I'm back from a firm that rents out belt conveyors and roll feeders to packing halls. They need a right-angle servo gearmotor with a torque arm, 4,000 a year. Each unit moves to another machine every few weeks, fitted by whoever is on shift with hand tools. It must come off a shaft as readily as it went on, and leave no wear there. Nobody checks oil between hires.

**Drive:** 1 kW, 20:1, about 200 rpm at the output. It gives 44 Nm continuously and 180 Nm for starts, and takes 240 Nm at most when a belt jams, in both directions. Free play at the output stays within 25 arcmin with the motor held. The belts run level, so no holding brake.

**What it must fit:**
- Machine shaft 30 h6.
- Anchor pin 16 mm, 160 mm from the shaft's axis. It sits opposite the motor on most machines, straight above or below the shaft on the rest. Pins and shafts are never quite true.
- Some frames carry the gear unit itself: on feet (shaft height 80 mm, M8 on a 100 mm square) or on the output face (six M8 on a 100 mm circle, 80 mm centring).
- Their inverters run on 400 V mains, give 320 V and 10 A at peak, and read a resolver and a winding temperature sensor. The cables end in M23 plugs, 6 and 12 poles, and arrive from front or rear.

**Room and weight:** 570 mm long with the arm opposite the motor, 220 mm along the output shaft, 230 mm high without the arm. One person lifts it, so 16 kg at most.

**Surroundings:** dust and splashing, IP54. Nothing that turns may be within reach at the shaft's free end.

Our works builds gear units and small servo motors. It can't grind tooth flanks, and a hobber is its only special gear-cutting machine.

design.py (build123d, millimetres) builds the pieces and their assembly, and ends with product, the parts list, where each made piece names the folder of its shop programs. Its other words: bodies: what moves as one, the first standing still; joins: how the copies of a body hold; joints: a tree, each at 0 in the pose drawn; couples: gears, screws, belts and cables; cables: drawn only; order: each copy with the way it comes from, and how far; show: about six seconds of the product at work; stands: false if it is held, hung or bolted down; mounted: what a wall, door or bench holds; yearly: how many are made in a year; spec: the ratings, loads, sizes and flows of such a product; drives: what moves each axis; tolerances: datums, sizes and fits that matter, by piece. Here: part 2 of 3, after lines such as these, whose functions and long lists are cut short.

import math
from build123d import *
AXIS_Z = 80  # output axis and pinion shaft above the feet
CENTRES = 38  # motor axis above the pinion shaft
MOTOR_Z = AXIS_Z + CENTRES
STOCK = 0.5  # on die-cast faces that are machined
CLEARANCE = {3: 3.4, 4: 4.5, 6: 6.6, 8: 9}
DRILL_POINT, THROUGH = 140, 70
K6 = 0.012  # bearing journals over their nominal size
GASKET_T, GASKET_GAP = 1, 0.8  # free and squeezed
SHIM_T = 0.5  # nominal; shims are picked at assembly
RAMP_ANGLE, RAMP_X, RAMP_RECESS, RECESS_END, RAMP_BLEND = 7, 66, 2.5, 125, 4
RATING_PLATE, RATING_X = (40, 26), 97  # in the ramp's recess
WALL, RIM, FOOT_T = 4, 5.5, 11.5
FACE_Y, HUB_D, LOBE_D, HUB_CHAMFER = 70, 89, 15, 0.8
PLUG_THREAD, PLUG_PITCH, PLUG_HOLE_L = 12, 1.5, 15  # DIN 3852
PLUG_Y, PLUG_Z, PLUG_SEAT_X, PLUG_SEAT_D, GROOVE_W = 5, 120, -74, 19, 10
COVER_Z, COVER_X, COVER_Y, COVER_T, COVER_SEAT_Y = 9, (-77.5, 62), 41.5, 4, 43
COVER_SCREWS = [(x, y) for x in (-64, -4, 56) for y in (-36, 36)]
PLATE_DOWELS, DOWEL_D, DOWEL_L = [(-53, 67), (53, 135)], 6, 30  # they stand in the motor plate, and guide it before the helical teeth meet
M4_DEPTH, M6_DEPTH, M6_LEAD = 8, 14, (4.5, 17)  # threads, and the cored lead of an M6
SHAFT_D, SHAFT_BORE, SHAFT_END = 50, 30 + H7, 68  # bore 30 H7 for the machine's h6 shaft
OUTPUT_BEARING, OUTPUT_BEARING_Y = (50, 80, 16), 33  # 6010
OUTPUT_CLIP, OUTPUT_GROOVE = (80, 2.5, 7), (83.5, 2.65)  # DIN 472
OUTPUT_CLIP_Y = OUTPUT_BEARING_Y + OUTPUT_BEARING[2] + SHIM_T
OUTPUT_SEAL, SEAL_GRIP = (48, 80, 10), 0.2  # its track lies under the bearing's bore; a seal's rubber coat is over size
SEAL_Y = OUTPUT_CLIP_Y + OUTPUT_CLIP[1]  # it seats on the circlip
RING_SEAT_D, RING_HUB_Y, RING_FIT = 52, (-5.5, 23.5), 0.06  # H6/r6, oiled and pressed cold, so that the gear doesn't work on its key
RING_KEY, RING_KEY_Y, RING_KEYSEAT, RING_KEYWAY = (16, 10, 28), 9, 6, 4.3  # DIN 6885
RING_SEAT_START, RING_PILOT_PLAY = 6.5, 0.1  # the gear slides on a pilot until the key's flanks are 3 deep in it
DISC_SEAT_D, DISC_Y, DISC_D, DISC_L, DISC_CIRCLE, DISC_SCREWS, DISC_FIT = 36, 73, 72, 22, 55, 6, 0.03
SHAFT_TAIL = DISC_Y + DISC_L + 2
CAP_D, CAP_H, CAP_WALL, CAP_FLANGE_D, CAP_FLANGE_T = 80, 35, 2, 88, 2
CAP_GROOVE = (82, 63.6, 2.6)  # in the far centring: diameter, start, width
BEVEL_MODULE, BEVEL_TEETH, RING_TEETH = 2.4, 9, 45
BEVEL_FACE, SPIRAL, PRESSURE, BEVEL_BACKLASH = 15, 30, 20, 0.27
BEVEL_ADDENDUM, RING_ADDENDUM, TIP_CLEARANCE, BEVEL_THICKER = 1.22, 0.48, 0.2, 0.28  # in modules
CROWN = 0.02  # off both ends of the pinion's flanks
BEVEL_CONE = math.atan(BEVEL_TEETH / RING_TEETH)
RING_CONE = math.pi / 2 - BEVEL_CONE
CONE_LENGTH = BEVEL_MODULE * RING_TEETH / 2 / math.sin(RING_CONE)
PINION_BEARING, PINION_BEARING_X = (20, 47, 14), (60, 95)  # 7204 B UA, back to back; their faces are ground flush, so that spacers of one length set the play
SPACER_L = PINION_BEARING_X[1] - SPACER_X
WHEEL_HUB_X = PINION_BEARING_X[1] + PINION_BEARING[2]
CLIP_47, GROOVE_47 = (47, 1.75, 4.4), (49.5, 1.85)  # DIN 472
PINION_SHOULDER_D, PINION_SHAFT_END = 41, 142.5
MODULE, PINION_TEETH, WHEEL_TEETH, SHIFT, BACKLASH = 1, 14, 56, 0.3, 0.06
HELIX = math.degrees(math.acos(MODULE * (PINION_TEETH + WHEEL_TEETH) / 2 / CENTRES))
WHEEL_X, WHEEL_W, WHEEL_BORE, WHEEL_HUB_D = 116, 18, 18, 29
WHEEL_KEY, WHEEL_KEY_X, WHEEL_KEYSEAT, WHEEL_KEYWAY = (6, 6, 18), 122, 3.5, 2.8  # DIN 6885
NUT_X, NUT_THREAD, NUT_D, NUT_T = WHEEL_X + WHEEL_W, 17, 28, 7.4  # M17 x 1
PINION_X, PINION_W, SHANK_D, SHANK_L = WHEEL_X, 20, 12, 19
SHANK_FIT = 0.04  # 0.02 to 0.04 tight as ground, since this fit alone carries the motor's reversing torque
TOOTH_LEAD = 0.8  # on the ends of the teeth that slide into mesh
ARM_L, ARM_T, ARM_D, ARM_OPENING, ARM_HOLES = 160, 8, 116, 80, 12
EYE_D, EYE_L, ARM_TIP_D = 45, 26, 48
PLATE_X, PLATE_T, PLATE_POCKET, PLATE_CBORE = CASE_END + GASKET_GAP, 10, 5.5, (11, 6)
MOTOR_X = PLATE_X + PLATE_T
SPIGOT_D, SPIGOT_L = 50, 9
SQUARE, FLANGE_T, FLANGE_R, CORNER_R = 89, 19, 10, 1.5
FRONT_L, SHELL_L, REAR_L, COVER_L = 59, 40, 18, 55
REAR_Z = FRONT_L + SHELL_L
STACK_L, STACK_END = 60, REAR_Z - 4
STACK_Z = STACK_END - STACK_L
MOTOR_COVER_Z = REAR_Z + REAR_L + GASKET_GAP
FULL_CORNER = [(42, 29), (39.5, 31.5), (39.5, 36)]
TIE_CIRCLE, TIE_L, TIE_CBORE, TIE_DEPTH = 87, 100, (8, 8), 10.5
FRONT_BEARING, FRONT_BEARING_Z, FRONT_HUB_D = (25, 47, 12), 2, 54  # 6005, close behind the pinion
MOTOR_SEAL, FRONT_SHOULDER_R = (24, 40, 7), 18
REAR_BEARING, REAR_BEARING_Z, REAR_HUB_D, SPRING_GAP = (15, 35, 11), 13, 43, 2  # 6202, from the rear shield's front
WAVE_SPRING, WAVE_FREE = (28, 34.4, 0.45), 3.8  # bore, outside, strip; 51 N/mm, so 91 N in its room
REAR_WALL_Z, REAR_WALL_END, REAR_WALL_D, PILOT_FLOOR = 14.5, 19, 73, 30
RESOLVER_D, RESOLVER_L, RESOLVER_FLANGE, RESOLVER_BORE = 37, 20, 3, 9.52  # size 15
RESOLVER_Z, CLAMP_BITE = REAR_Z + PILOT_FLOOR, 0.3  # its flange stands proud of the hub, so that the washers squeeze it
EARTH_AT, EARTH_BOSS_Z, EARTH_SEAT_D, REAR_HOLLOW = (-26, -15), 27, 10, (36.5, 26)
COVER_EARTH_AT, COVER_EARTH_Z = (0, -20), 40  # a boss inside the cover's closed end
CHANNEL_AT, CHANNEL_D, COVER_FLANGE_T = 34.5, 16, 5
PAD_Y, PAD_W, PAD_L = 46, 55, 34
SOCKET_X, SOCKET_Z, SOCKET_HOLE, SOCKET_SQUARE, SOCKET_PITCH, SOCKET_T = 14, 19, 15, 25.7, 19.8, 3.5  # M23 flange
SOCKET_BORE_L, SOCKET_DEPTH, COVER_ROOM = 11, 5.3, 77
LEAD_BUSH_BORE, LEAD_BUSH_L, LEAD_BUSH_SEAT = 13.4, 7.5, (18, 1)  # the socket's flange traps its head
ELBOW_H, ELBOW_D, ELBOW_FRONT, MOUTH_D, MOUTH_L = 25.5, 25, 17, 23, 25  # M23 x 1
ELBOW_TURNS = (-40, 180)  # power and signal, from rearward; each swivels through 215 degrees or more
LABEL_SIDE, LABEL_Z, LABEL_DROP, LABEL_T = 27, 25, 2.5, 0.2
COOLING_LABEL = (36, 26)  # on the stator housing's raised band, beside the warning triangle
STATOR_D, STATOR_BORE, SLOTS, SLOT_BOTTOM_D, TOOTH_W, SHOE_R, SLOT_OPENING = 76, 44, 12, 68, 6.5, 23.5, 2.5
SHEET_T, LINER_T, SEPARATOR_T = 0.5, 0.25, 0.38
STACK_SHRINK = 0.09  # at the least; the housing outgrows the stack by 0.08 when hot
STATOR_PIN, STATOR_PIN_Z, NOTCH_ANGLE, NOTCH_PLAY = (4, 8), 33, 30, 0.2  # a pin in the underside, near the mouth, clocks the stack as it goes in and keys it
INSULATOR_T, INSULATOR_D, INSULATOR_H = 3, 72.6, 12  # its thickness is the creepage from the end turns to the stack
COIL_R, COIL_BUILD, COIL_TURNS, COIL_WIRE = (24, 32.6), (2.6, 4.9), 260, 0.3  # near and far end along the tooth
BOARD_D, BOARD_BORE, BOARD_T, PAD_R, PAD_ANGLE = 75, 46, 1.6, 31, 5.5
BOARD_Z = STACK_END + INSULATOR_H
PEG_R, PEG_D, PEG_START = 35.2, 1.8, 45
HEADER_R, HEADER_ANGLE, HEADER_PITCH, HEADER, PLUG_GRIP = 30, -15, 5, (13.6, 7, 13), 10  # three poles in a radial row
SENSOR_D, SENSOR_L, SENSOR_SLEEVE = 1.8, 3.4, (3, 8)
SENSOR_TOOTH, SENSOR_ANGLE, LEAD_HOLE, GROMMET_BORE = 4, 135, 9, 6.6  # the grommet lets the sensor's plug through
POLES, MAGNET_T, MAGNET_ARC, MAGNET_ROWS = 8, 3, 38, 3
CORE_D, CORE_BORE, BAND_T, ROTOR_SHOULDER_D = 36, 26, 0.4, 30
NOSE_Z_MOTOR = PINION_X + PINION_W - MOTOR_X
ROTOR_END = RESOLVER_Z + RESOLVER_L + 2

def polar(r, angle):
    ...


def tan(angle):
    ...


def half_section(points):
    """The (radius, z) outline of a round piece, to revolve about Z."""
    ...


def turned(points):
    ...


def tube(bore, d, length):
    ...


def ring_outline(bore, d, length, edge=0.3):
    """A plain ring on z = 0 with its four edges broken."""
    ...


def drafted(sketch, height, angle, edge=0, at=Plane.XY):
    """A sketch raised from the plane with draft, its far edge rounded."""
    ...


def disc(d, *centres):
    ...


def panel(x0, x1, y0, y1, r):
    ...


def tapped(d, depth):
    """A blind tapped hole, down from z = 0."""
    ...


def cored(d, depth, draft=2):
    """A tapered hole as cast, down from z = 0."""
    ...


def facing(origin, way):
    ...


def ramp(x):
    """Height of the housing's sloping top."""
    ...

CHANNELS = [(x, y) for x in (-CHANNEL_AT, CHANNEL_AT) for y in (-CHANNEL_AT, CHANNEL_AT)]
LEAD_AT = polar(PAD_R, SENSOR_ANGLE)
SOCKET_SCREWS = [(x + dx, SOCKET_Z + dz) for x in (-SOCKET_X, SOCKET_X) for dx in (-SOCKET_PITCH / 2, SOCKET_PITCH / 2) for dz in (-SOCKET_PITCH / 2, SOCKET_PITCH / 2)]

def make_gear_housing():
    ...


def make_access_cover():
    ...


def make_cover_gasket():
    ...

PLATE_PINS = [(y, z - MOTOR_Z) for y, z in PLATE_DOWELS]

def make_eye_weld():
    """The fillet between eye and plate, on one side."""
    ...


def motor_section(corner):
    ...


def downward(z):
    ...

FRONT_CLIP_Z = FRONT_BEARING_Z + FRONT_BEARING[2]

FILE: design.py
def cover_room():
    """The hollow of the rear cover, which goes round the four screws' channels."""
    with BuildSketch() as s:
        Rectangle(COVER_ROOM, COVER_ROOM)
        with Locations(*CHANNELS):
            Circle(CHANNEL_D / 2 + 2.6, mode=Mode.SUBTRACT)
        fillet(s.vertices(), 2.6)
    return s.sketch


def make_rear_gasket():
    with BuildPart() as p:
        with BuildSketch():
            add(motor_section(FULL_CORNER))
            add(cover_room(), mode=Mode.SUBTRACT)
            with Locations(*CHANNELS):
                Circle(CLEARANCE[4] / 2, mode=Mode.SUBTRACT)
        extrude(amount=GASKET_T)
    return p.part


def rear_cover_casting():
    """The open face is z = 0."""
    with BuildSketch() as pad:
        with Locations((0, PAD_Y - 2.75)):
            RectangleRounded(PAD_W, 7, 1.5)
    with BuildPart() as p:
        add(drafted(motor_section(FULL_CORNER), COVER_L + STOCK, 0.7, at=Plane.XY.offset(-STOCK)))
        with BuildSketch(Plane.XY.offset(COVER_L - 2)):  # the bevel round the closed end
            Rectangle(SQUARE, SQUARE)
        crown = extrude(amount=2, taper=50, mode=Mode.PRIVATE)
        with Locations((0, 0, COVER_L - 2)):
            over = Box(2 * SQUARE, 2 * SQUARE, 3, align=(Align.CENTER, Align.CENTER, Align.MIN), mode=Mode.PRIVATE)
        add(over - crown, mode=Mode.SUBTRACT)
        add(drafted(pad.sketch, PAD_L + STOCK, 0.8, at=Plane.XY.offset(-STOCK)))
        flare = (COVER_L - COVER_FLANGE_T) * tan(1)
        add(drafted(disc(CHANNEL_D + flare, *CHANNELS), COVER_L - COVER_FLANGE_T, 1, 1, downward(COVER_L)), mode=Mode.SUBTRACT)
        add(drafted(cover_room(), COVER_L + STOCK - WALL, 1.1, 1.4, Plane.XY.offset(-STOCK)), mode=Mode.SUBTRACT)
        x, y = COVER_EARTH_AT
        add(drafted(disc(EARTH_SEAT_D + 0.2, (x, -y)), COVER_L - WALL - COVER_EARTH_Z + STOCK, 3, at=downward(COVER_L - WALL)))
        with Locations(facing((x, y, COVER_EARTH_Z), (0, 0, -1))):
            add(cored(2.9, 10, 1.5), mode=Mode.SUBTRACT)
    return p.part


def make_rear_cover():
    with BuildPart() as p:
        add(rear_cover_casting())
        with Locations((0, PAD_Y, 0)):  # the open face and the connectors' pad
            Box(2 * SQUARE, 2 * SQUARE, COVER_L, align=(Align.CENTER, Align.MAX, Align.MIN), mode=Mode.INTERSECT)
        with Locations(*CHANNELS):
            Hole(CLEARANCE[4] / 2, THROUGH)
        with Locations(*[facing((x, PAD_Y, SOCKET_Z), (0, 1, 0)) for x in (-SOCKET_X, SOCKET_X)]):
            CounterBoreHole(SOCKET_HOLE / 2, LEAD_BUSH_SEAT[0] / 2, LEAD_BUSH_SEAT[1], SOCKET_BORE_L)
        with Locations(*[facing((x, PAD_Y, z), (0, 1, 0)) for x, z in SOCKET_SCREWS]):
            add(tapped(3, SOCKET_DEPTH), mode=Mode.SUBTRACT)
        with Locations(facing((*COVER_EARTH_AT, COVER_EARTH_Z), (0, 0, -1))):  # bare metal under the earth lug
            Cylinder(EARTH_SEAT_D / 2, 1, align=(Align.CENTER, Align.CENTER, Align.MIN), mode=Mode.SUBTRACT)
            add(tapped(4, M4_DEPTH), mode=Mode.SUBTRACT)
    return p.part


# ================================================================ gears
def involute_wheel(teeth, shift, width, hand):
    """A helical gear from z = 0 to width, a tooth on +X at half its width."""
    transverse = math.atan(tan(PRESSURE) / math.cos(math.radians(HELIX)))
    pitch_r = CENTRES * teeth / (PINION_TEETH + WHEEL_TEETH)
    base_r, tip_r, root_r = pitch_r * math.cos(transverse), tip_radius(teeth, shift), pitch_r + (shift - 1.25) * MODULE
    twist = hand * math.degrees(width * tan(HELIX) / pitch_r)

    def half_tooth(r):
        roll = math.acos(min(base_r / r, 1))
        at_pitch = (math.pi / 2 + 2 * shift * tan(PRESSURE) - BACKLASH / MODULE) / teeth
        return math.degrees(at_pitch + math.tan(transverse) - transverse - math.tan(roll) + roll)

    radii = [root_r + (tip_r - root_r) * k / 4 for k in range(5)]
    edges = []
    for k in range(teeth):
        mid, step = 360 * k / teeth - twist / 2, 360 / teeth
        up, down = ([polar(r, mid + side * half_tooth(r)) for r in radii[::-side]] for side in (-1, 1))
        edges += [Edge.make_spline([Vector(q) for q in up]), Edge.make_line(up[-1], down[0]),
                  Edge.make_spline([Vector(q) for q in down]), Edge.make_line(down[-1], polar(root_r, mid + step - half_tooth(root_r)))]
    return Solid.extrude_linear_with_rotation(Face(Wire(edges)), (0, 0, 0), (0, 0, width), twist)


def tip_radius(teeth, shift):
    return CENTRES * teeth / (PINION_TEETH + WHEEL_TEETH) + (1 + shift) * MODULE


PINION_TIP_R, WHEEL_TIP_R = tip_radius(PINION_TEETH, SHIFT), tip_radius(WHEEL_TEETH, -SHIFT)
SHANK_R = (SHANK_D + SHANK_FIT) / 2
PINION_SHANK = [(SHANK_R, PINION_W), (SHANK_R, PINION_W + SHANK_L - 1.5), (SHANK_R - 0.5, PINION_W + SHANK_L), (0, PINION_W + SHANK_L)]


def tooth_lead(tip_r, z, way):
    """What the chamfer at z takes off the teeth's ends; way points out of that face."""
    return half_section([(tip_r - TOOTH_LEAD - 1, z + way), (tip_r + 1, z + way), (tip_r + 1, z - way * (TOOTH_LEAD + 1))])


def make_helical_pinion():
    with BuildPart() as p:
        add(involute_wheel(PINION_TEETH, SHIFT, PINION_W, 1))
        revolve(tooth_lead(PINION_TIP_R, 0, -1), Axis.Z, mode=Mode.SUBTRACT)
        revolve(half_section([(0, PINION_W), *PINION_SHANK]), Axis.Z)
    return p.part


WHEEL_HUB_L = WHEEL_X - WHEEL_HUB_X
WHEEL_BORE_OUTLINE = [(WHEEL_BORE / 2 + 0.5, -WHEEL_HUB_L), (WHEEL_BORE / 2, 0.5 - WHEEL_HUB_L), (WHEEL_BORE / 2, WHEEL_W - 0.5), (WHEEL_BORE / 2 + 0.5, WHEEL_W)]


def make_helical_wheel():
    r = WHEEL_HUB_D / 2
    with BuildPart() as p:
        add(involute_wheel(WHEEL_TEETH, -SHIFT, WHEEL_W, -1))
        revolve(tooth_lead(WHEEL_TIP_R, WHEEL_W, 1), Axis.Z, mode=Mode.SUBTRACT)
        revolve(half_section([(0, -WHEEL_HUB_L), (r - 0.5, -WHEEL_HUB_L), (r, 0.5 - WHEEL_HUB_L), (r, -1), (r + 1, 0), (0, 0)]), Axis.Z)
        revolve(half_section([(0, -WHEEL_HUB_L), *WHEEL_BORE_OUTLINE, (0, WHEEL_W)]), Axis.Z, mode=Mode.SUBTRACT)
        Box(WHEEL_BORE / 2 + WHEEL_KEYWAY, WHEEL_KEY[0], THROUGH, align=(Align.MIN, Align.CENTER, Align.CENTER), mode=Mode.SUBTRACT)
    return p.part


def cone_angle(pitch_cone, modules):
    """The cone through the apex that lies so many modules above the pitch cone at the heel."""
    return pitch_cone + math.atan(modules * BEVEL_MODULE / CONE_LENGTH)


BEVEL = dict(teeth=BEVEL_TEETH, cone=BEVEL_CONE, tip=cone_angle(BEVEL_CONE, BEVEL_ADDENDUM), root=cone_angle(BEVEL_CONE, -RING_ADDENDUM - TIP_CLEARANCE),
             gap=(math.pi / 2 - BEVEL_THICKER) * BEVEL_MODULE, crown=CROWN, hand=1, first=180 / BEVEL_TEETH)
RING = dict(teeth=RING_TEETH, cone=RING_CONE, tip=cone_angle(RING_CONE, RING_ADDENDUM), root=cone_angle(RING_CONE, -BEVEL_ADDENDUM - TIP_CLEARANCE),
            gap=(math.pi / 2 + BEVEL_THICKER) * BEVEL_MODULE + BEVEL_BACKLASH, crown=0, hand=-1, first=0)
TOE = CONE_LENGTH - BEVEL_FACE


def half_gap(gear, cone):
    """Half the angle that a tooth gap takes up on this cone."""
    base = math.asin(math.sin(gear["cone"]) * math.cos(math.atan(tan(PRESSURE) / math.cos(math.radians(SPIRAL)))))

    def involute(angle):
        angle = max(angle, base)
        return math.acos(math.cos(angle) / math.cos(base)) / math.sin(base) - math.acos(min(math.tan(base) / math.tan(angle), 1))

    return gear["gap"] / (BEVEL_MODULE * gear["teeth"]) + involute(cone) - involute(gear["cone"])


def flank_point(gear, distance, cone, side):
    """A point of the first tooth gap, by its distance from the apex and its cone angle; side -1 and 1 are the flanks, 0 the middle."""
    middle, pitch = CONE_LENGTH - BEVEL_FACE / 2, math.sin(gear["cone"])
    crown = gear["crown"] * ((distance - middle) / (BEVEL_FACE / 2)) ** 2 / (distance * pitch)
    spiral = gear["hand"] * tan(SPIRAL) * math.log(distance / middle) / pitch
    around = math.radians(gear["first"]) + spiral + side * (half_gap(gear, cone) + crown)
    return Vector(math.sin(cone) * math.cos(around), math.sin(cone) * math.sin(around), math.cos(cone)) * distance


def root_round(gear, steps):
    """(cone, side) along the one radius that joins both flanks, from the root's middle up to a flank: R 0.8 at the toe, 1.1 at the heel."""

    def across(height):
        cone = gear["root"] + height
        return half_gap(gear, cone) * math.sin(cone) * math.cos(math.atan(tan(SPIRAL) * math.sin(cone) / math.sin(gear["cone"])))

    heights = [(gear["cone"] - gear["root"]) * k / 200 for k in range(1, 200)]
    r, top = min(((across(h) ** 2 + h ** 2) / (2 * h), h) for h in heights)
    turns = [math.acos(1 - top / r) * k / steps for k in range(steps + 1)]
    return [(gear["root"] + r * (1 - math.cos(t)), r * math.sin(t) / across(r * (1 - math.cos(t)))) for t in turns]


def tooth_gap(gear, start, end):
    """One spiral gap with involute flanks and a full round root, lofted between two distances from the apex."""
    top, root = cone_angle(gear["tip"], 0.12), root_round(gear, 4)
    cones = [root[-1][0] + (top - root[-1][0]) * (k / 7) ** 1.5 for k in range(8)]
    sections = []
    for k in range(7):
        distance = start + (end - start) * k / 6
        normal = flank_point(gear, distance, gear["cone"], 0).normalized()

        def on_plane(cone, side):
            reach = distance
            for _ in range(12):
                reach = distance / flank_point(gear, reach, cone, side).normalized().dot(normal)
            return flank_point(gear, reach, cone, side)

        up, down = [on_plane(c, -1) for c in cones], [on_plane(c, 1) for c in cones[::-1]]
        floor = [down[-1], *[on_plane(c, side) for c, side in root[-2:0:-1]], *[on_plane(c, -side) for c, side in root[:-1]], up[0]]
        sections.append(Wire([Edge.make_spline(points) for points in (up, [up[-1], on_plane(top, 0), down[0]], down, floor)]))
    return Solid.make_loft(sections)


def on_cone(distance, cone):
    return distance * math.sin(cone), distance * math.cos(cone)


RING_TOE, RING_HEEL = on_cone(TOE, RING["tip"]), on_cone(CONE_LENGTH, RING["tip"])
RING_HUB_R, RING_WEB_Y, RING_RIM_Y = 35, 11.5, 19
RING_FACE = [(RING_SEAT_D / 2, RING_HUB_Y[0] + 0.8), (RING_SEAT_D / 2 + 0.8, RING_HUB_Y[0]), (RING_HUB_R - 1, RING_HUB_Y[0]), (RING_HUB_R, RING_HUB_Y[0] + 1),
             (RING_HUB_R, RING_WEB_Y), (RING_TOE[0], RING_WEB_Y), RING_TOE, RING_HEEL]
RING_BACK = [(RING_HEEL[0], RING_RIM_Y), (RING_HEEL[0] - 8, RING_HUB_Y[1]), (RING_SEAT_D / 2 + 1, RING_HUB_Y[1]), (RING_SEAT_D / 2, RING_HUB_Y[1] - 1)]


def make_ring_gear():
    """The apex of its cones is the origin."""
    with BuildPart() as p:
        revolve(half_section(RING_FACE + RING_BACK), Axis.Z)
        with PolarLocations(0, RING_TEETH):
            add(tooth_gap(RING, TOE - 1.5, CONE_LENGTH + 2.5), mode=Mode.SUBTRACT)
        Box(RING_SEAT_D / 2 + RING_KEYWAY, RING_KEY[0], THROUGH, align=(Align.MIN, Align.CENTER, Align.CENTER), mode=Mode.SUBTRACT)
    return p.part


BEVEL_TOE, BEVEL_HEEL = on_cone(TOE, BEVEL["tip"]), on_cone(CONE_LENGTH, BEVEL["tip"])
JOURNAL_R, WHEEL_SEAT_R = (PINION_BEARING[0] + K6) / 2, (WHEEL_BORE + 0.02) / 2
HEAD_END = PINION_BEARING_X[0]
PINION_HEAD = [(0, BEVEL_TOE[1]), BEVEL_TOE, BEVEL_HEEL, (BEVEL_HEEL[0], HEAD_END)]
PINION_STEM = [(JOURNAL_R - 0.4, HEAD_END), (JOURNAL_R - 0.4, HEAD_END + 2), (JOURNAL_R, HEAD_END + 2), (JOURNAL_R, WHEEL_HUB_X - 2), (WHEEL_SEAT_R, WHEEL_HUB_X - 0.5),
               (WHEEL_SEAT_R, NUT_X - 3.5), (NUT_THREAD / 2 - 0.8, NUT_X - 3), (NUT_THREAD / 2 - 0.8, NUT_X - 1), (NUT_THREAD / 2, NUT_X - 0.2),
               (NUT_THREAD / 2, PINION_SHAFT_END - 0.8), (NUT_THREAD / 2 - 0.8, PINION_SHAFT_END), (0, PINION_SHAFT_END)]


def keyseat(key, shaft_r, depth, z):
    """The seat of a round-ended key, on +X."""
    with BuildPart() as p:
        with BuildSketch(Plane.YZ.offset(shaft_r - depth)):
            with Locations((0, z)):
                SlotOverall(key[2], key[0], rotation=90)
        extrude(amount=key[1])
    return p.part


def make_pinion_shaft():
    """The apex of its cones is the origin."""
    with BuildPart() as p:
        revolve(half_section([*PINION_HEAD, (0, HEAD_END)]), Axis.Z)
        with PolarLocations(0, BEVEL_TEETH):
            add(tooth_gap(BEVEL, TOE - 2.5, HEAD_END + 3), mode=Mode.SUBTRACT)
        revolve(half_section([(0, HEAD_END), *PINION_STEM]), Axis.Z)
        add(keyseat(WHEEL_KEY, WHEEL_BORE / 2, WHEEL_KEYSEAT, WHEEL_KEY_X), mode=Mode.SUBTRACT)
    return p.part


INNER_SPACER = ring_outline(PINION_BEARING[0] + 0.2, 27, SPACER_L)
OUTER_SPACER = ring_outline(41, PINION_BEARING[1] - 0.1, SPACER_L)


GEAR_SPACER_L = OUTPUT_BEARING_Y + RING_HUB_Y[0]
GEAR_SPACER = ring_outline(RING_SEAT_D + 0.1, 59, GEAR_SPACER_L, 0.5)


def make_gear_spacer():
    """Between the near output bearing and the ring gear, which it holds against the shaft's collar."""
    with BuildPart() as p:
        revolve(half_section(GEAR_SPACER), Axis.Z)
    return p.part


def make_inner_spacer():
    with BuildPart() as p:
        revolve(half_section(INNER_SPACER), Axis.Z)
    return p.part


def make_outer_spacer():
    with BuildPart() as p:
        revolve(half_section(OUTER_SPACER), Axis.Z)
    return p.part


# ================================================================ output shaft
SHAFT_R, RING_SEAT_R, COLLAR_R = (SHAFT_D + K6) / 2, (RING_SEAT_D + RING_FIT) / 2, 29.75
TRACK_R, RING_PILOT_R, JOURNAL_END = OUTPUT_SEAL[0] / 2, (RING_SEAT_D - RING_PILOT_PLAY) / 2, OUTPUT_BEARING_Y + OUTPUT_BEARING[2]
SHAFT_NEAR = [(TRACK_R - 1, -SHAFT_END), (TRACK_R, 3 - SHAFT_END), (TRACK_R, -JOURNAL_END - 2), (SHAFT_R, -JOURNAL_END), (SHAFT_R, 0.5 - OUTPUT_BEARING_Y), (RING_PILOT_R, 2.5 - OUTPUT_BEARING_Y),
              (RING_PILOT_R, RING_SEAT_START - 1), (RING_SEAT_R, RING_SEAT_START), (RING_SEAT_R, RING_HUB_Y[1]), (COLLAR_R - 0.4, RING_HUB_Y[1]), (COLLAR_R, RING_HUB_Y[1] + 0.4)]
SHAFT_FAR = [(COLLAR_R, OUTPUT_BEARING_Y - 0.4), (COLLAR_R - 0.4, OUTPUT_BEARING_Y), (SHAFT_R, OUTPUT_BEARING_Y), (SHAFT_R, JOURNAL_END), (TRACK_R, JOURNAL_END + 2), (TRACK_R, SHAFT_END - 3),
             (TRACK_R - 1, SHAFT_END), (DISC_SEAT_D / 2 + 1.5, SHAFT_END), (DISC_SEAT_D / 2, SHAFT_END + 1.5), (DISC_SEAT_D / 2, SHAFT_TAIL - 0.6), (DISC_SEAT_D / 2 - 0.6, SHAFT_TAIL)]
BORE_LAND, BORE_RELIEF = 30, 0.3  # the bore guides at both ends
SHAFT_INSIDE = [(SHAFT_BORE / 2 + 0.6, SHAFT_TAIL), (SHAFT_BORE / 2, SHAFT_TAIL - 0.6), (SHAFT_BORE / 2, SHAFT_TAIL - BORE_LAND), (SHAFT_BORE / 2 + BORE_RELIEF, SHAFT_TAIL - BORE_LAND - 1),
                (SHAFT_BORE / 2 + BORE_RELIEF, BORE_LAND + 1 - SHAFT_END), (SHAFT_BORE / 2, BORE_LAND - SHAFT_END), (SHAFT_BORE / 2, 1.2 - SHAFT_END), (SHAFT_BORE / 2 + 1.2, -SHAFT_END)]


def make_hollow_shaft():
    """z = 0 lies in the middle of the housing."""
    with BuildPart() as p:
        revolve(half_section(SHAFT_NEAR + SHAFT_FAR + SHAFT_INSIDE), Axis.Z)
        add(keyseat(RING_KEY, RING_SEAT_D / 2, RING_KEYSEAT, RING_KEY_Y), mode=Mode.SUBTRACT)
    return p.part


DISC_TAPER, DISC_FLANGE = ((20.5, 0), (22.5, 15)), (33.8, 16)  # radius and z
DISC_HOLES = [polar(DISC_CIRCLE / 2, 360 / DISC_SCREWS * (k + 0.5)) for k in range(DISC_SCREWS)]


def make_disc_outer_ring():
    r, (small, large), recess = DISC_D / 2, DISC_TAPER, DISC_FLANGE[0] + 0.3
    with BuildPart() as p:
        revolve(half_section([small, (r - 0.8, 0), (r, 0.8), (r, DISC_L), (recess, DISC_L), (recess, large[1]), large]), Axis.Z)
        with Locations(*DISC_HOLES):
            Hole(3, THROUGH)
    return p.part


def make_disc_inner_ring():
    r, (small, large), (flange_r, flange_z) = (DISC_SEAT_D - DISC_FIT) / 2, DISC_TAPER, DISC_FLANGE
    with BuildPart() as p:
        revolve(half_section([(r, 0), small, large, (large[0], flange_z), (flange_r, flange_z), (flange_r, DISC_L), (r, DISC_L)]), Axis.Z)
        with Locations(*DISC_HOLES):
            Hole(CLEARANCE[6] / 2, THROUGH)
        Box(DISC_D, 1.5, THROUGH, align=(Align.MIN, Align.CENTER, Align.CENTER), mode=Mode.SUBTRACT)
    return p.part


CAP_LIP_R, CAP_LIP_L, CAP_PLAY = 39.8, 6, 0.3
CAP_BARB_R, CAP_TABS, CAP_TAB_W, CAP_TAB_ROOT, CAP_SLIT = 40.8, 4, 14, 12, 2.6
CAP_CATCH = CAP_GROOVE[1] + CAP_GROOVE[2] - FACE_Y - CAP_PLAY
CAP_OUTSIDE = [(CAP_LIP_R - 0.3, -CAP_LIP_L), (CAP_LIP_R, CAP_CATCH), (CAP_LIP_R, 0), (CAP_FLANGE_D / 2, 0), (CAP_FLANGE_D / 2 - 0.1, CAP_FLANGE_T), (CAP_D / 2 + 0.6, CAP_FLANGE_T),
               (CAP_D / 2, CAP_FLANGE_T + 0.6), (CAP_D / 2 - 0.6, CAP_H - 3), (CAP_D / 2 - 3.6, CAP_H), (0, CAP_H)]
CAP_INSIDE = [(0, CAP_H - CAP_WALL), (CAP_D / 2 - CAP_WALL - 2.4, CAP_H - CAP_WALL), (CAP_D / 2 - CAP_WALL - 0.6, CAP_H - CAP_WALL - 1.8), (CAP_D / 2 - CAP_WALL - 0.1, CAP_TAB_ROOT + 1),
              (CAP_D / 2 - CAP_WALL + 0.2, -CAP_LIP_L)]
CAP_BARB = [(CAP_LIP_R - 1, -CAP_LIP_L), CAP_OUTSIDE[0], (CAP_BARB_R, CAP_CATCH - 0.3), (CAP_BARB_R, CAP_CATCH), (CAP_LIP_R - 1, CAP_CATCH)]


def cap_slits():
    """They free the cap's spring tabs."""
    with BuildPart() as pair:
        with BuildSketch(Plane.XZ.offset(CAP_D / 3)):
            with Locations(*[(side * (CAP_TAB_W + CAP_SLIT) / 2, -CAP_LIP_L) for side in (-1, 1)]):
                Trapezoid(CAP_SLIT, CAP_LIP_L + CAP_TAB_ROOT, 89, align=(Align.CENTER, Align.MIN))
        extrude(amount=CAP_D / 3)
    with BuildPart() as p:
        with PolarLocations(0, CAP_TABS):
            add(pair.part)
    return p.part


def cap_barbs():
    with BuildSketch() as tabs:
        with PolarLocations(CAP_LIP_R, CAP_TABS):
            Rectangle(CAP_TAB_W, CAP_TAB_W - 1)
    with BuildPart() as p:
        revolve(half_section(CAP_BARB), Axis.Z)
        extrude(tabs.sketch, amount=-CAP_H, mode=Mode.INTERSECT)
    return p.part


def make_disc_cap():
    """Four barbed tabs clip into the groove of the far centring; with one pressed in, or two opposite ones, the others still hold."""
    with BuildPart() as p:
        revolve(half_section(CAP_OUTSIDE + CAP_INSIDE), Axis.Z)
        add(cap_barbs())
        add(cap_slits(), mode=Mode.SUBTRACT)
    return p.part


# ================================================================ stator
def slot_outline(inset=0.0):
    """The slot that lies on +X, from one side of its opening round to the other; inset draws it that much smaller."""
    half_pitch = math.pi / SLOTS

    def beside_tooth(r):
        return half_pitch - math.asin((TOOTH_W / 2 + inset) / r)

    shoe, bottom = SHOE_R + inset, SLOT_BOTTOM_D / 2 - inset
    side = [(shoe - 0.5, SLOT_OPENING / 2), *[(r * math.cos(beside_tooth(r)), r * math.sin(beside_tooth(r))) for r in (shoe, bottom)]]
    return [*side, (bottom, 0), *[(x, -y) for x, y in side[::-1]]]


def stator_slot():
    """The slot with its opening into the bore."""
    return [(STATOR_BORE / 2 - 1, SLOT_OPENING / 2), *slot_outline(), (STATOR_BORE / 2 - 1, -SLOT_OPENING / 2)][::-1]


def stator_section(d, bore):
    with BuildSketch() as s:
        Circle(d / 2)
        Circle(bore / 2, mode=Mode.SUBTRACT)
        with PolarLocations(0, SLOTS, start_angle=180 / SLOTS):
            Polygon(*stator_slot(), align=None, mode=Mode.SUBTRACT)
    return s.sketch


LAMINATION_D = STATOR_D + STACK_SHRINK
NOTCH_R, NOTCH_W = SQUARE / 2 - STATOR_PIN[1] - NOTCH_PLAY, STATOR_PIN[0] + NOTCH_PLAY
STATOR_PIN_AT, STATOR_PIN_HOLE = (0, -SQUARE / 2, STATOR_PIN_Z), STATOR_PIN[0] - 0.02


def make_stator_lamination():
    with BuildPart() as p:
        with BuildSketch():
            add(stator_section(LAMINATION_D, STATOR_BORE))
            with PolarLocations(NOTCH_R, 1, start_angle=NOTCH_ANGLE):
                Rectangle(NOTCH_W, NOTCH_W, align=(Align.MIN, Align.CENTER), mode=Mode.SUBTRACT)
        extrude(amount=SHEET_T)
    return p.part


def make_slot_liner():
    """It lines the whole slot, and runs on through both end insulators."""
    with BuildPart() as p:
        with BuildSketch():  # its two flaps stand open for winding, and are then folded over each other under the shoes; drawn as one ply
            Polygon(*slot_outline()[::-1], align=None)
            Polygon(*slot_outline(LINER_T)[::-1], align=None, mode=Mode.SUBTRACT)
        extrude(amount=STACK_L + 2 * INSULATOR_T, dir=(0, 0, 1))
    return p.part


def make_phase_separator():
    """A strip down the middle of the slot on +X, between two phases, as long as their end turns; z = 0 is the middle of the stack."""
    near, far = slot_outline(LINER_T)[0][0], SLOT_BOTTOM_D / 2 - LINER_T - 0.02
    with BuildPart() as p:
        with Locations((near, 0, 0)):
            Box(far - near, SEPARATOR_T, STACK_L + 2 * (INSULATOR_T + COIL_BUILD[1]), align=(Align.MIN, Align.CENTER, Align.CENTER))
    return p.part


PEGS = [polar(PEG_R, PEG_START + 120 * k) for k in range(3)]
HEADER_PINS = [polar(HEADER_R + k * HEADER_PITCH, HEADER_ANGLE) for k in (-1, 0, 1)]


def make_coil_insulator():
    """Covers one end of the stack: a rim and a horn on each tooth keep the coils, three pegs take the connection ring."""
    r, rim_in = INSULATOR_D / 2, SLOT_BOTTOM_D / 2 + 0.1
    with BuildPart() as p:
        extrude(stator_section(INSULATOR_D - 1, STATOR_BORE + 0.6), amount=INSULATOR_T)
        revolve(half_section([(rim_in, 0), (r, 0), (r - 0.12, INSULATOR_H), (rim_in + 0.1, INSULATOR_H), (rim_in, INSULATOR_T)]), Axis.Z)
        add(drafted(disc(5, (HEADER_PINS[-1][0], -HEADER_PINS[-1][1])), 2.5, 5, at=downward(INSULATOR_H)), mode=Mode.SUBTRACT)  # room under the header's outer pin
        with PolarLocations(0, SLOTS):
            add(drafted(panel(STATOR_BORE / 2 + 0.4, COIL_R[0] - 0.4, -2.8, 2.8, 0.4), 4, 2, at=Plane.XY.offset(INSULATOR_T)))
        with Locations(*[(x, y, INSULATOR_H) for x, y in PEGS]):
            Cone(PEG_D / 2, PEG_D / 2 - 0.1, BOARD_T + 0.6, align=(Align.CENTER, Align.CENTER, Align.MIN))
    return p.part


def wound_coil():
    """The coil of the tooth on +X; z = 0 is the middle of the stack."""
    width, length = TOOTH_W + 2 * LINER_T, STACK_L + 2 * INSULATOR_T
    with BuildPart() as p:
        for r, build in zip(COIL_R, COIL_BUILD):
            with BuildSketch(Plane.YZ.offset(r)):
                RectangleRounded(width + 2 * build, length + 2 * build, build)
        loft()
        Box(STATOR_D, width, length, mode=Mode.SUBTRACT)
    return p.part


def make_stator_coil():
    with BuildPart() as p:
        add(wound_coil())
        with Locations(*[(*polar(PAD_R, a), STACK_L / 2 + INSULATOR_T + 1) for a in (-PAD_ANGLE, PAD_ANGLE)]):  # its two ends rise through the connection ring
            Cylinder(0.35, INSULATOR_H - INSULATOR_T + BOARD_T, align=(Align.CENTER, Align.CENTER, Align.MIN))
    return p.part


COIL_PADS = [[polar(PAD_R, 360 / SLOTS * k + a) for a in (-PAD_ANGLE, PAD_ANGLE)] for k in range(SLOTS)]
COIL_DRILL, PHASE_DRILL, PEG_HOLE, SENSOR_HOLE = 1, 1.3, 2, 3


def make_connection_ring():
    with BuildPart() as p:
        with BuildSketch():
            Circle(BOARD_D / 2)
            Circle(BOARD_BORE / 2, mode=Mode.SUBTRACT)
            for d, places in ((COIL_DRILL, sum(COIL_PADS, [])), (PHASE_DRILL, HEADER_PINS), (PEG_HOLE, PEGS), (SENSOR_HOLE, [LEAD_AT])):
                with Locations(*places):
                    Circle(d / 2, mode=Mode.SUBTRACT)
        extrude(amount=BOARD_T)
    return p.part


# ================================================================ rotor
FRONT_JOURNAL_R, CORE_SEAT_R, REAR_JOURNAL_R = (FRONT_BEARING[0] + K6) / 2, (CORE_BORE + 0.04) / 2, (REAR_BEARING[0] + K6) / 2
SHAFT_CLIP, SHAFT_GROOVE = (25, 1.2, 3), (23.9, 1.3)  # DIN 471
NOSE_R, NOSE_END = MOTOR_SEAL[0] / 2, MOTOR_SEAL[2] - SPIGOT_L - 0.5  # the seal's track, hardened and ground

REAR_JOURNAL_Z, RESOLVER_SEAT_Z, RESOLVER_SEAT_R = REAR_Z + REAR_BEARING_Z, RESOLVER_Z + 1, RESOLVER_BORE / 2 - 0.02
ROTOR_FRONT = [(NOSE_R - 0.7, NOSE_Z_MOTOR), (NOSE_R, NOSE_Z_MOTOR + 2), (NOSE_R, NOSE_END), (FRONT_JOURNAL_R, NOSE_END + 1.2), (FRONT_JOURNAL_R, FRONT_CLIP_Z),
               (ROTOR_SHOULDER_D / 2 - 0.4, FRONT_CLIP_Z), (ROTOR_SHOULDER_D / 2, FRONT_CLIP_Z + 0.4)]
ROTOR_REAR = [(ROTOR_SHOULDER_D / 2, STACK_Z), (CORE_SEAT_R, STACK_Z), (CORE_SEAT_R, STACK_END), (10, STACK_END + 6), (10, REAR_JOURNAL_Z), (REAR_JOURNAL_R, REAR_JOURNAL_Z),
              (REAR_JOURNAL_R, REAR_JOURNAL_Z + REAR_BEARING[2]), (6.5, REAR_JOURNAL_Z + REAR_BEARING[2] + 2), (6.5, RESOLVER_SEAT_Z), (RESOLVER_SEAT_R, RESOLVER_SEAT_Z),
              (RESOLVER_SEAT_R, ROTOR_END - 0.5), (RESOLVER_SEAT_R - 0.5, ROTOR_END), (0, ROTOR_END)]
SOCKET_END = NOSE_Z_MOTOR + SHANK_L + 2
ROTOR_SOCKET = [(0, SOCKET_END + SHANK_D / 2 / tan(DRILL_POINT / 2)), (SHANK_D / 2, SOCKET_END), (SHANK_D / 2, NOSE_Z_MOTOR + 0.3), (SHANK_D / 2 + 0.3, NOSE_Z_MOTOR)]


def make_rotor_shaft():
    with BuildPart() as p:
        revolve(half_section(ROTOR_FRONT + ROTOR_REAR + ROTOR_SOCKET), Axis.Z)
        a, z = SHAFT_GROOVE[0] / 2, FRONT_BEARING_Z - SHAFT_CLIP[1]
        revolve(half_section([(a, z), (a + 2, z), (a + 2, z + SHAFT_GROOVE[1]), (a, z + SHAFT_GROOVE[1])]), Axis.Z, mode=Mode.SUBTRACT)
    return p.part


CORE_OUTLINE = ring_outline(CORE_BORE, CORE_D, STACK_L, 0.6)


def make_rotor_core():
    with BuildPart() as p:
        revolve(half_section(CORE_OUTLINE), Axis.Z)
    return p.part


MAGNET_R, MAGNET_L = CORE_D / 2 + 0.03, STACK_L / MAGNET_ROWS


def make_magnet():
    with BuildPart() as p:
        revolve(half_section([(MAGNET_R, 0.1), (MAGNET_R + MAGNET_T, 0.1), (MAGNET_R + MAGNET_T, MAGNET_L - 0.1), (MAGNET_R, MAGNET_L - 0.1)]), Axis.Z, MAGNET_ARC)
    return p.part


# ================================================================ bought parts
def bearing_rings(bore, d, width):
    """Inner and outer ring; balls and cage count with the outer one, and run in the inner one's groove."""
    a, b, part = bore / 2, d / 2, bore / 2 + 0.16 * (d - bore)
    land, deep = b - 0.14 * (d - bore), 0.05 * (d - bore)
    race = [(part, 0.25 * width), (part - deep, 0.25 * width + deep), (part - deep, 0.75 * width - deep), (part, 0.75 * width)]
    outer = [(part + 0.1, 1), (land, 1), (land, 0), (b - 0.5, 0), (b, 0.5), (b, width - 0.5), (b - 0.5, width), (land, width), (land, width - 1), (part + 0.1, width - 1),
             *[(r + 0.1, z) for r, z in race[::-1]]]
    inner = [(a + 0.6, 0), (part, 0), *race, (part, width), (a + 0.6, width), (a, width - 0.6), (a, 0.6)]
    return turned(inner), turned(outer)


def circlip(groove_d, thickness, width, inside):
    """DIN 472 (inside) or DIN 471, as it sits in its groove, with its two eyes."""
    r, way = groove_d / 2, -1 if inside else 1
    eye_r, gap = 0.55 * width, 1.6 * width if inside else 0.4 * width
    with BuildPart() as p:
        with BuildSketch():
            with Locations((0, 0) if inside else (-0.2 * width, 0)):
                Circle(r if inside else r + 0.8 * width)
            with Locations((0.2 * width, 0) if inside else (0, 0)):
                Circle(r - 0.8 * width if inside else r, mode=Mode.SUBTRACT)
            eyes = [polar(r + way * (eye_r + 0.3 * width), s * math.degrees((gap / 2 + eye_r) / (r + way * eye_r))) for s in (-1, 1)]
            with Locations(*eyes):
                Circle(eye_r)
                Circle(0.4 * eye_r, mode=Mode.SUBTRACT)
            Rectangle(groove_d, gap, align=(Align.MIN, Align.CENTER), mode=Mode.SUBTRACT)
        extrude(amount=thickness)
    return p.part


def shaft_seal(bore, d, width):
    """DIN 3760 AS; the oil side is z = 0, and lip and rubber coat are drawn free."""
    a, b, step = bore / 2, (d + SEAL_GRIP) / 2, (d - bore) / 30
    return turned([(a - 0.2, 2), (a + 0.8 * step, 0.8), (a + 3 * step, 0.8), (a + 3 * step, width - 4.5), (b - 2 * step, width - 4.5), (b - 2 * step, 0), (b - 0.4, 0), (b, 0.8), (b, width - 1.2),
                   (a + 9.5 * step, width - 1.2), (a + 8.5 * step, width), (a + 3.5 * step, width), (a + 3 * step, width - 2), (a + step, width - 2), (a, width - 1.2), (a + 0.5, width - 3)])


def shank(d, length):
    end = 0.6 if d > 4 else 0.12 * d
    return [(d / 2, 0), (d / 2, end - length), (d / 2 - end, -length), (0, -length)]


def hex_socket(across, top, depth):
    with BuildPart() as p:
        with BuildSketch(Plane.XY.offset(top)):
            RegularPolygon(across / 2, 6, major_radius=False)
        extrude(amount=-depth)
    return p.part


def cap_screw(d, length):
    """ISO 4762."""
    head, key = {3: (5.5, 2.5), 4: (7, 3), 6: (10, 5)}[d]
    with BuildPart() as p:
        revolve(half_section([(0, d), (0.45 * head, d), (head / 2, 0.9 * d), (head / 2, 0), *shank(d, length)]), Axis.Z)
        add(hex_socket(key, d, 0.55 * d), mode=Mode.SUBTRACT)
    return p.part


def button_screw(length):
    """ISO 7380 M6."""
    with BuildPart() as p:
        revolve(half_section([(0, 3.3), (2.2, 3.3), (3.7, 2.5), (4.75, 1.3), (5.25, 0.5), (5.25, 0), *shank(6, length)]), Axis.Z)
        add(hex_socket(4, 3.3, 2.1), mode=Mode.SUBTRACT)
    return p.part


def hex_bolt(d, length):
    """ISO 4017."""
    across, high = {6: (10, 4), 8: (13, 5.3)}[d]
    r, edge = across / 2, 0.15 * high
    with BuildPart() as p:
        with BuildSketch():
            RegularPolygon(r, 6, major_radius=False)
        extrude(amount=high)
        revolve(half_section([(0, 0), (r - 0.05, 0), (1.16 * r, edge), (1.16 * r, high - edge), (r - 0.05, high), (0, high)]), Axis.Z, mode=Mode.INTERSECT)
        revolve(half_section([(0, 0), *shank(d, length)]), Axis.Z)
    return p.part


PLUG_L, PLUG_WASHER_T = 12, 1.5


def make_oil_plug():
    """DIN 908 M12 x 1.5."""
    with BuildPart() as p:
        revolve(half_section([(0, 3), (8.1, 3), (8.5, 2.6), (8.5, 0), *shank(PLUG_THREAD, PLUG_L)]), Axis.Z)
        add(hex_socket(6, 3, 7), mode=Mode.SUBTRACT)
    return p.part


def make_locknut():
    with BuildPart() as p:
        revolve(half_section(ring_outline(NUT_THREAD, NUT_D, NUT_T, 0.5)), Axis.Z)
        with PolarLocations(NUT_D / 2, 4):
            Box(4, 4, THROUGH, mode=Mode.SUBTRACT)
    return p.part


def dowel_pin(d, length):
    """ISO 2338."""
    r, edge = d / 2, d / 10
    return turned([(0, 0), (r - edge, 0), (r, edge), (r, length - edge), (r - edge, length), (0, length)])


def o_ring(bore, cord):
    with BuildPart() as p:
        Torus((bore + cord) / 2, cord / 2)
    return p.part


def make_wave_spring():
    """Three waves, WAVE_FREE high when free; drawn fitted, 0.15 into each of its seats."""
    (bore, d, thickness), high = WAVE_SPRING, SPRING_GAP + 0.3

    def wave(r):
        return Edge.make_spline([Vector(*polar(r, a), (high - thickness) * (1 + math.cos(math.radians(3 * a))) / 2) for a in range(0, 346, 15)])

    return Solid.extrude(Face.make_surface_from_curves(wave(bore / 2), wave(d / 2)), (0, 0, thickness))


def keyed(width, height, more=0.0):
    """The section of a plug's nose; one corner is cut off, so that it goes in one way only."""
    x, y, key = (width + more) / 2, (height + more) / 2, height / 3
    with BuildSketch() as s:
        Polygon((-x, -y), (x, -y), (x, y - key), (x - key, y), (-x, y), align=None)
    return s.sketch


def plug(nose, grip):
    """Nose and grip as (width, height, length); z = 0 bears on the socket's mouth, and the leads leave along +Z."""
    with BuildPart() as p:
        Box(*grip, align=(Align.CENTER, Align.CENTER, Align.MIN))
        extrude(keyed(*nose[:2], 0.02), amount=-nose[2])
    return p.part


PHASE_NOSE, RESOLVER_NOSE, SENSOR_NOSE = (HEADER[0] - 1.8, HEADER[1] - 1.8, 9), (12.5, 3, 4.5), (3.5, 3, 4.5)
SIGNAL_BLOCK, SIGNAL_GRIP = (7, 20.5, 5.5), 4  # on the resolver's back
SIGNAL_MOUTHS = [Plane(origin=(-RESOLVER_D / 2, y, RESOLVER_L + SIGNAL_BLOCK[2] / 2), x_dir=(0, 1, 0), z_dir=(-1, 0, 0)) for y in (-3, 7.5)]  # resolver, sensor


def make_phase_header():
    with BuildPart() as p:
        Box(*HEADER, align=(Align.CENTER, Align.CENTER, Align.MIN))
        extrude(Plane.XY.offset(HEADER[2]) * keyed(*PHASE_NOSE[:2]), amount=-PHASE_NOSE[2] - 0.3, mode=Mode.SUBTRACT)
        with GridLocations(HEADER_PITCH, 1, len(HEADER_PINS), 1):
            Cylinder(PHASE_DRILL / 2 - 0.12, BOARD_T + 1.2, align=(Align.CENTER, Align.CENTER, Align.MAX))
    return p.part


def make_resolver_stator():
    """Its block has two keyed sockets: one for the signal lead, and one that takes the temperature sensor's pair into that lead."""
    r = RESOLVER_D / 2
    with BuildPart() as p:
        revolve(half_section([(10.3, 0), (r - 0.3, 0), (r, 0.3), (r, RESOLVER_FLANGE), (r - 1.4, RESOLVER_FLANGE), (r - 1.4, RESOLVER_FLANGE + 1.6), (r, RESOLVER_FLANGE + 1.6),
                              (r, RESOLVER_L - 0.5), (r - 0.5, RESOLVER_L), (10.3, RESOLVER_L)]), Axis.Z)
        with Locations((-r, 0, RESOLVER_L)):
            Box(*SIGNAL_BLOCK, align=(Align.MIN, Align.CENTER, Align.MIN))
        for at, (width, height, length) in zip(SIGNAL_MOUTHS, (RESOLVER_NOSE, SENSOR_NOSE)):
            extrude(at * keyed(width, height), amount=-length - 0.3, mode=Mode.SUBTRACT)
    return p.part


def make_sensor_sleeve():
    """Shut at z = 0; the sensor's bead lies against that end, and its two leads leave by the other."""
    (d, length), a = SENSOR_SLEEVE, SENSOR_D / 2
    return turned([(0, 0), (d / 2 - 0.5, 0), (d / 2, 0.5), (d / 2, length), (a, length), (a, 1), (0, 1)])


def make_resolver_rotor():
    a, end = RESOLVER_BORE / 2, RESOLVER_L - 2
    return turned([(a, 0), (10, 0), (10, 6), (8, 6), (8, 9), (10, 9), (10, end), (a, end)])


def make_grommet():
    r, wall = LEAD_HOLE / 2, REAR_WALL_END - REAR_WALL_Z
    return turned([(GROMMET_BORE / 2, -1), (r + 0.4, -1), (r + 0.9, 0), (r, 0), (r, wall), (r + 0.9, wall), (r + 0.4, wall + 1), (GROMMET_BORE / 2, wall + 1)])


def make_lead_bush():
    a, b, head_r, head = LEAD_BUSH_BORE / 2, SOCKET_HOLE / 2, LEAD_BUSH_SEAT[0] / 2 - 0.2, LEAD_BUSH_SEAT[1]
    return turned([(a, 0), (a, 0.3 - LEAD_BUSH_L), (a + 0.3, -LEAD_BUSH_L), (b - 0.2, -LEAD_BUSH_L), (b, 0.5 - LEAD_BUSH_L), (b, -head), (head_r, -head), (head_r, 0)])


def make_earth_lug():
    with BuildPart() as p:
        with BuildSketch():
            Circle(4)
            Rectangle(7, 3.6, align=(Align.MIN, Align.CENTER))
            Circle(2.15, mode=Mode.SUBTRACT)
        extrude(amount=0.8)
        with Locations((9.5, 0, 1.8)):
            Cylinder(1.8, 6, rotation=(0, 90, 0))
    return p.part


NECK_D, NECK_H = 20, 14


def make_socket_base():
    """The square flange of an M23 socket, with the neck that its elbow turns on."""
    with BuildPart() as p:
        extrude(panel(-SOCKET_SQUARE / 2, SOCKET_SQUARE / 2, -SOCKET_SQUARE / 2, SOCKET_SQUARE / 2, 2.5), amount=SOCKET_T)
        r = NECK_D / 2
        revolve(half_section([(0, 0), (r + 1, 0), (r + 1, 8), (r, 8), (r, NECK_H - 0.5), (r - 0.5, NECK_H), (0, NECK_H)]), Axis.Z)
        Hole(SOCKET_HOLE / 2, THROUGH)
        with GridLocations(SOCKET_PITCH, SOCKET_PITCH, 2, 2):
            Hole(1.6, THROUGH)
    return p.part


def make_socket_elbow():
    """Its mouth points to +Y; its back is rounded flush with the neck, so that it turns past its neighbour and uncovers the flange's screws."""
    r, back = ELBOW_D / 2, ELBOW_D / 2 - 0.7
    with BuildSketch() as plan:
        Circle(back + 0.2)
        Rectangle(ELBOW_D + 1, ELBOW_FRONT, align=(Align.CENTER, Align.MIN))
    with BuildPart() as p:
        with Locations(facing((0, 0, ELBOW_H), (0, 1, 0))):
            add(turned([(0, -r), (r, -r), (r, ELBOW_FRONT - 0.5), (r - 0.5, ELBOW_FRONT), (0, ELBOW_FRONT)]))
        extrude(plan.sketch, amount=2 * ELBOW_H, mode=Mode.INTERSECT)
        revolve(half_section([(0, 8), (back - 0.5, 8), (back, 8.5), (back, ELBOW_H), (0, ELBOW_H)]), Axis.Z)
        with Locations(facing((0, 0, ELBOW_H), (0, 1, 0))):
            add(turned([(0, -9), (4, -9), (9, -4), (9, ELBOW_FRONT), (0, ELBOW_FRONT)]), mode=Mode.SUBTRACT)
        revolve(half_section([(0, 8), (NECK_D / 2 - 0.015, 8), (NECK_D / 2 - 0.015, NECK_H), (SOCKET_HOLE / 2, NECK_H), (SOCKET_HOLE / 2, ELBOW_H), (0, ELBOW_H)]), Axis.Z, mode=Mode.SUBTRACT)
    return p.part


def make_socket_mouth():
    r = MOUTH_D / 2
    return turned([(9, 0), (r - 0.6, 0), (r - 0.6, 4), (r + 0.4, 4), (r + 0.4, 10), (r - 0.8, 10), (r - 0.8, 13), (r, 13), (r, MOUTH_L - 4), (r - 0.9, MOUTH_L - 3), (r - 0.9, MOUTH_L), (9, MOUTH_L)])


def socket_insert(rings, pin_d):
    """The contact carrier with its pins, (radius, count) for each ring, and its key."""
    with BuildPart() as p:
        Cylinder(9, 14, align=(Align.CENTER, Align.CENTER, Align.MIN))
        for r, count in rings:
            with Locations((0, 0, 14)), PolarLocations(r, count, start_angle=180 / count):
                Cylinder(pin_d / 2, 9, align=(Align.CENTER, Align.CENTER, Align.MIN))
        with Locations((8, 0, 14)):
            Box(1.6, 2, 11, align=(Align.CENTER, Align.CENTER, Align.MIN))
    return p.part


def make_warning_label():
    """A plain foil; its print is left off."""
    with BuildPart() as p:
        with BuildSketch() as s:
            RegularPolygon(LABEL_SIDE / math.sqrt(3), 3, rotation=90)
            fillet(s.vertices(), 2)
        extrude(amount=LABEL_T)
    return p.part


def make_cooling_label():
    """A plain foil; its print, the order to let the unit cool before a swap, is left off."""
    with BuildPart() as p:
        with BuildSketch():
            RectangleRounded(*COOLING_LABEL, 2)
        extrude(amount=LABEL_T)
    return p.part


def make_rating_plate():
    """A plain foil; its print is left off."""
    with BuildPart() as p:
        with BuildSketch():
            RectangleRounded(*RATING_PLATE, 2)
        extrude(amount=0.5)
    return p.part


# ================================================================ places
OUTPUT = Plane(origin=(0, 0, AXIS_Z), x_dir=(1, 0, 0), z_dir=(0, 1, 0)).location  # z along the output axis, away from the arm
SIDES = [OUTPUT * Rot(180, 0, 0), OUTPUT]  # z out of the near and the far face
PINION = Plane.YZ.location * Pos(0, AXIS_Z, 0)
MOTOR = Plane.YZ.location * Pos(0, MOTOR_Z, MOTOR_X)
PLATE = MOTOR * Pos(0, 0, -PLATE_T)
REAR = MOTOR * Pos(0, 0, REAR_Z)
COVER = MOTOR * Pos(0, 0, MOTOR_COVER_Z)
EYE = SIDES[0] * Pos(-ARM_L, 0, FACE_Y + (ARM_T - EYE_L) / 2)
SOCKETS = [COVER * Plane(origin=(x, PAD_Y, SOCKET_Z), x_dir=(1, 0, 0), z_dir=(0, 1, 0)).location for x in (SOCKET_X, -SOCKET_X)]  # power, signal
ELBOWS = [at * Rot(0, 0, 180 - turn) for at, turn in zip(SOCKETS, ELBOW_TURNS)]
MOUTHS = [at * facing((0, ELBOW_FRONT, ELBOW_H), (0, 1, 0)) for at in ELBOWS]
PLUG = facing((PLUG_SEAT_X, PLUG_Y, PLUG_Z), (-1, 0, 0))
FLIP = Rot(180, 0, 0)
LABELS = Plane(origin=(0, SQUARE / 2, MOTOR_Z), x_dir=(-1, 0, 0), z_dir=(0, 1, 0)).location  # on the motor's far side, where the fitter reaches the shrink disc
COVER_FACE_Z = COVER_Z - GASKET_GAP
WASHER_T, CLAMP_WASHER_T, LUG_T, EARTH_WASHER_T = 1, 0.8, 0.8, 0.8
PINION_TURN = -90 + math.degrees((PINION_X + PINION_W / 2 - WHEEL_X - WHEEL_W / 2) * tan(HELIX) / (CENTRES * PINION_TEETH / (PINION_TEETH + WHEEL_TEETH)))
STACK = MOTOR * Pos(0, 0, STACK_Z + STACK_L / 2)
END_TURN_SLOPE = math.atan((COIL_BUILD[1] - COIL_BUILD[0]) / (COIL_R[1] - COIL_R[0]))
SENSOR_AT = (sum(COIL_R) / 2, -5, STACK_END + INSULATOR_T + sum(COIL_BUILD) / 2 + SENSOR_SLEEVE[0] / 2 / math.cos(END_TURN_SLOPE))  # across the end turn of the tooth on +X
SENSOR = Rot(0, 0, 360 / SLOTS * SENSOR_TOOTH) * facing(SENSOR_AT, (0, 1, 0))
PHASE_HEADER = Rot(0, 0, HEADER_ANGLE) * Pos(HEADER_R, 0, BOARD_Z + BOARD_T)
SIGNAL_PLUGS = [Pos(0, 0, RESOLVER_Z) * at.location for at in SIGNAL_MOUTHS]
EARTH_POINTS = [Pos(*EARTH_AT, REAR_Z + EARTH_BOSS_Z) * Rot(0, 0, -45), Pos(*COVER_EARTH_AT, MOTOR_COVER_Z + COVER_EARTH_Z) * FLIP]  # rear shield, rear cover

if __name__ == "__main__":
    output_inner, output_outer = bearing_rings(*OUTPUT_BEARING)
    pinion_inner, pinion_outer = bearing_rings(*PINION_BEARING)
    front_inner, front_outer = bearing_rings(*FRONT_BEARING)
    rear_inner, rear_outer = bearing_rings(*REAR_BEARING)
    output_shim, pinion_shim, output_clip = tube(63, 79.9, SHIM_T), tube(37, 46.9, SHIM_T), circlip(OUTPUT_GROOVE[0], OUTPUT_CLIP[1], OUTPUT_CLIP[2], True)
    output_seal, clip_47 = shaft_seal(*OUTPUT_SEAL), circlip(GROOVE_47[0], CLIP_47[1], CLIP_47[2], True)
    lamination, liner, coil, insulator, magnet = make_stator_lamination(), make_slot_liner(), make_stator_coil(), make_coil_insulator(), make_magnet()
    arm_bolt, disc_bolt, cover_screw, dowel = hex_bolt(8, 20), hex_bolt(6, 20), button_screw(16), dowel_pin(DOWEL_D, DOWEL_L)
    m3x6, m3x8, m4x12, m6x16, m6x20, tie_screw = (cap_screw(*size) for size in ((3, 6), (3, 8), (4, 12), (6, 16), (6, 20), (4, TIE_L)))
    seal_washer, clamp_washer, lead_bush = tube(6.2, 10, WASHER_T), tube(3.2, 9, CLAMP_WASHER_T), make_lead_bush()
    base, elbow, mouth, separator, weld = make_socket_base(), make_socket_elbow(), make_socket_mouth(), make_phase_separator(), make_eye_weld()
    earth_lug, earth_washer, m4x8 = make_earth_lug(), tube(4.1, 7.6, EARTH_WASHER_T), cap_screw(4, 8)
    assembly = Compound(children=[
        Location() * make_gear_housing(),  # Gear housing-1
        Pos(0, 0, COVER_FACE_Z + (GASKET_GAP - GASKET_T) / 2) * make_cover_gasket(),  # Cover gasket-1
        Pos(0, 0, COVER_FACE_Z) * make_access_cover(),  # Access cover-1
        *[Pos(x, y, COVER_FACE_Z - COVER_T) * FLIP * cover_screw for x, y in COVER_SCREWS],  # Cover screw
        PLUG * tube(12.2, 16, PLUG_WASHER_T),  # Plug washer-1
        PLUG * Pos(0, 0, PLUG_WASHER_T) * make_oil_plug(),  # Oil plug-1
        *[PLATE * Pos(x, y, PLATE_T - DOWEL_L) * dowel for x, y in PLATE_PINS],  # Dowel
        Pos(RATING_X, 0, ramp(RATING_X) - RAMP_RECESS) * Rot(0, -RAMP_ANGLE, 0) * make_rating_plate(),  # Rating plate-1
        OUTPUT * make_hollow_shaft(),  # Hollow shaft-1
        OUTPUT * keyseat(RING_KEY, RING_SEAT_D / 2, RING_KEYSEAT, RING_KEY_Y),  # Ring gear key-1
        OUTPUT * make_ring_gear(),  # Ring gear-1
        OUTPUT * Pos(0, 0, -OUTPUT_BEARING_Y) * make_gear_spacer(),  # Gear spacer-1
        *[side * Pos(0, 0, OUTPUT_BEARING_Y) * output_inner for side in SIDES],  # Output bearing inner ring
        *[side * Pos(0, 0, OUTPUT_BEARING_Y) * output_outer for side in SIDES],  # Output bearing outer ring
        *[side * Pos(0, 0, OUTPUT_CLIP_Y - SHIM_T) * output_shim for side in SIDES],  # Output shim
        *[side * Pos(0, 0, OUTPUT_CLIP_Y) * output_clip for side in SIDES],  # Output circlip
        *[side * Pos(0, 0, SEAL_Y) * output_seal for side in SIDES],  # Output seal
        OUTPUT * Pos(0, 0, DISC_Y) * make_disc_outer_ring(),  # Shrink disc outer ring-1
        OUTPUT * Pos(0, 0, DISC_Y) * make_disc_inner_ring(),  # Shrink disc inner ring-1
        *[OUTPUT * Pos(x, y, DISC_Y + DISC_L) * disc_bolt for x, y in DISC_HOLES],  # Shrink disc bolt
        OUTPUT * Pos(0, 0, FACE_Y) * make_disc_cap(),  # Disc cap-1
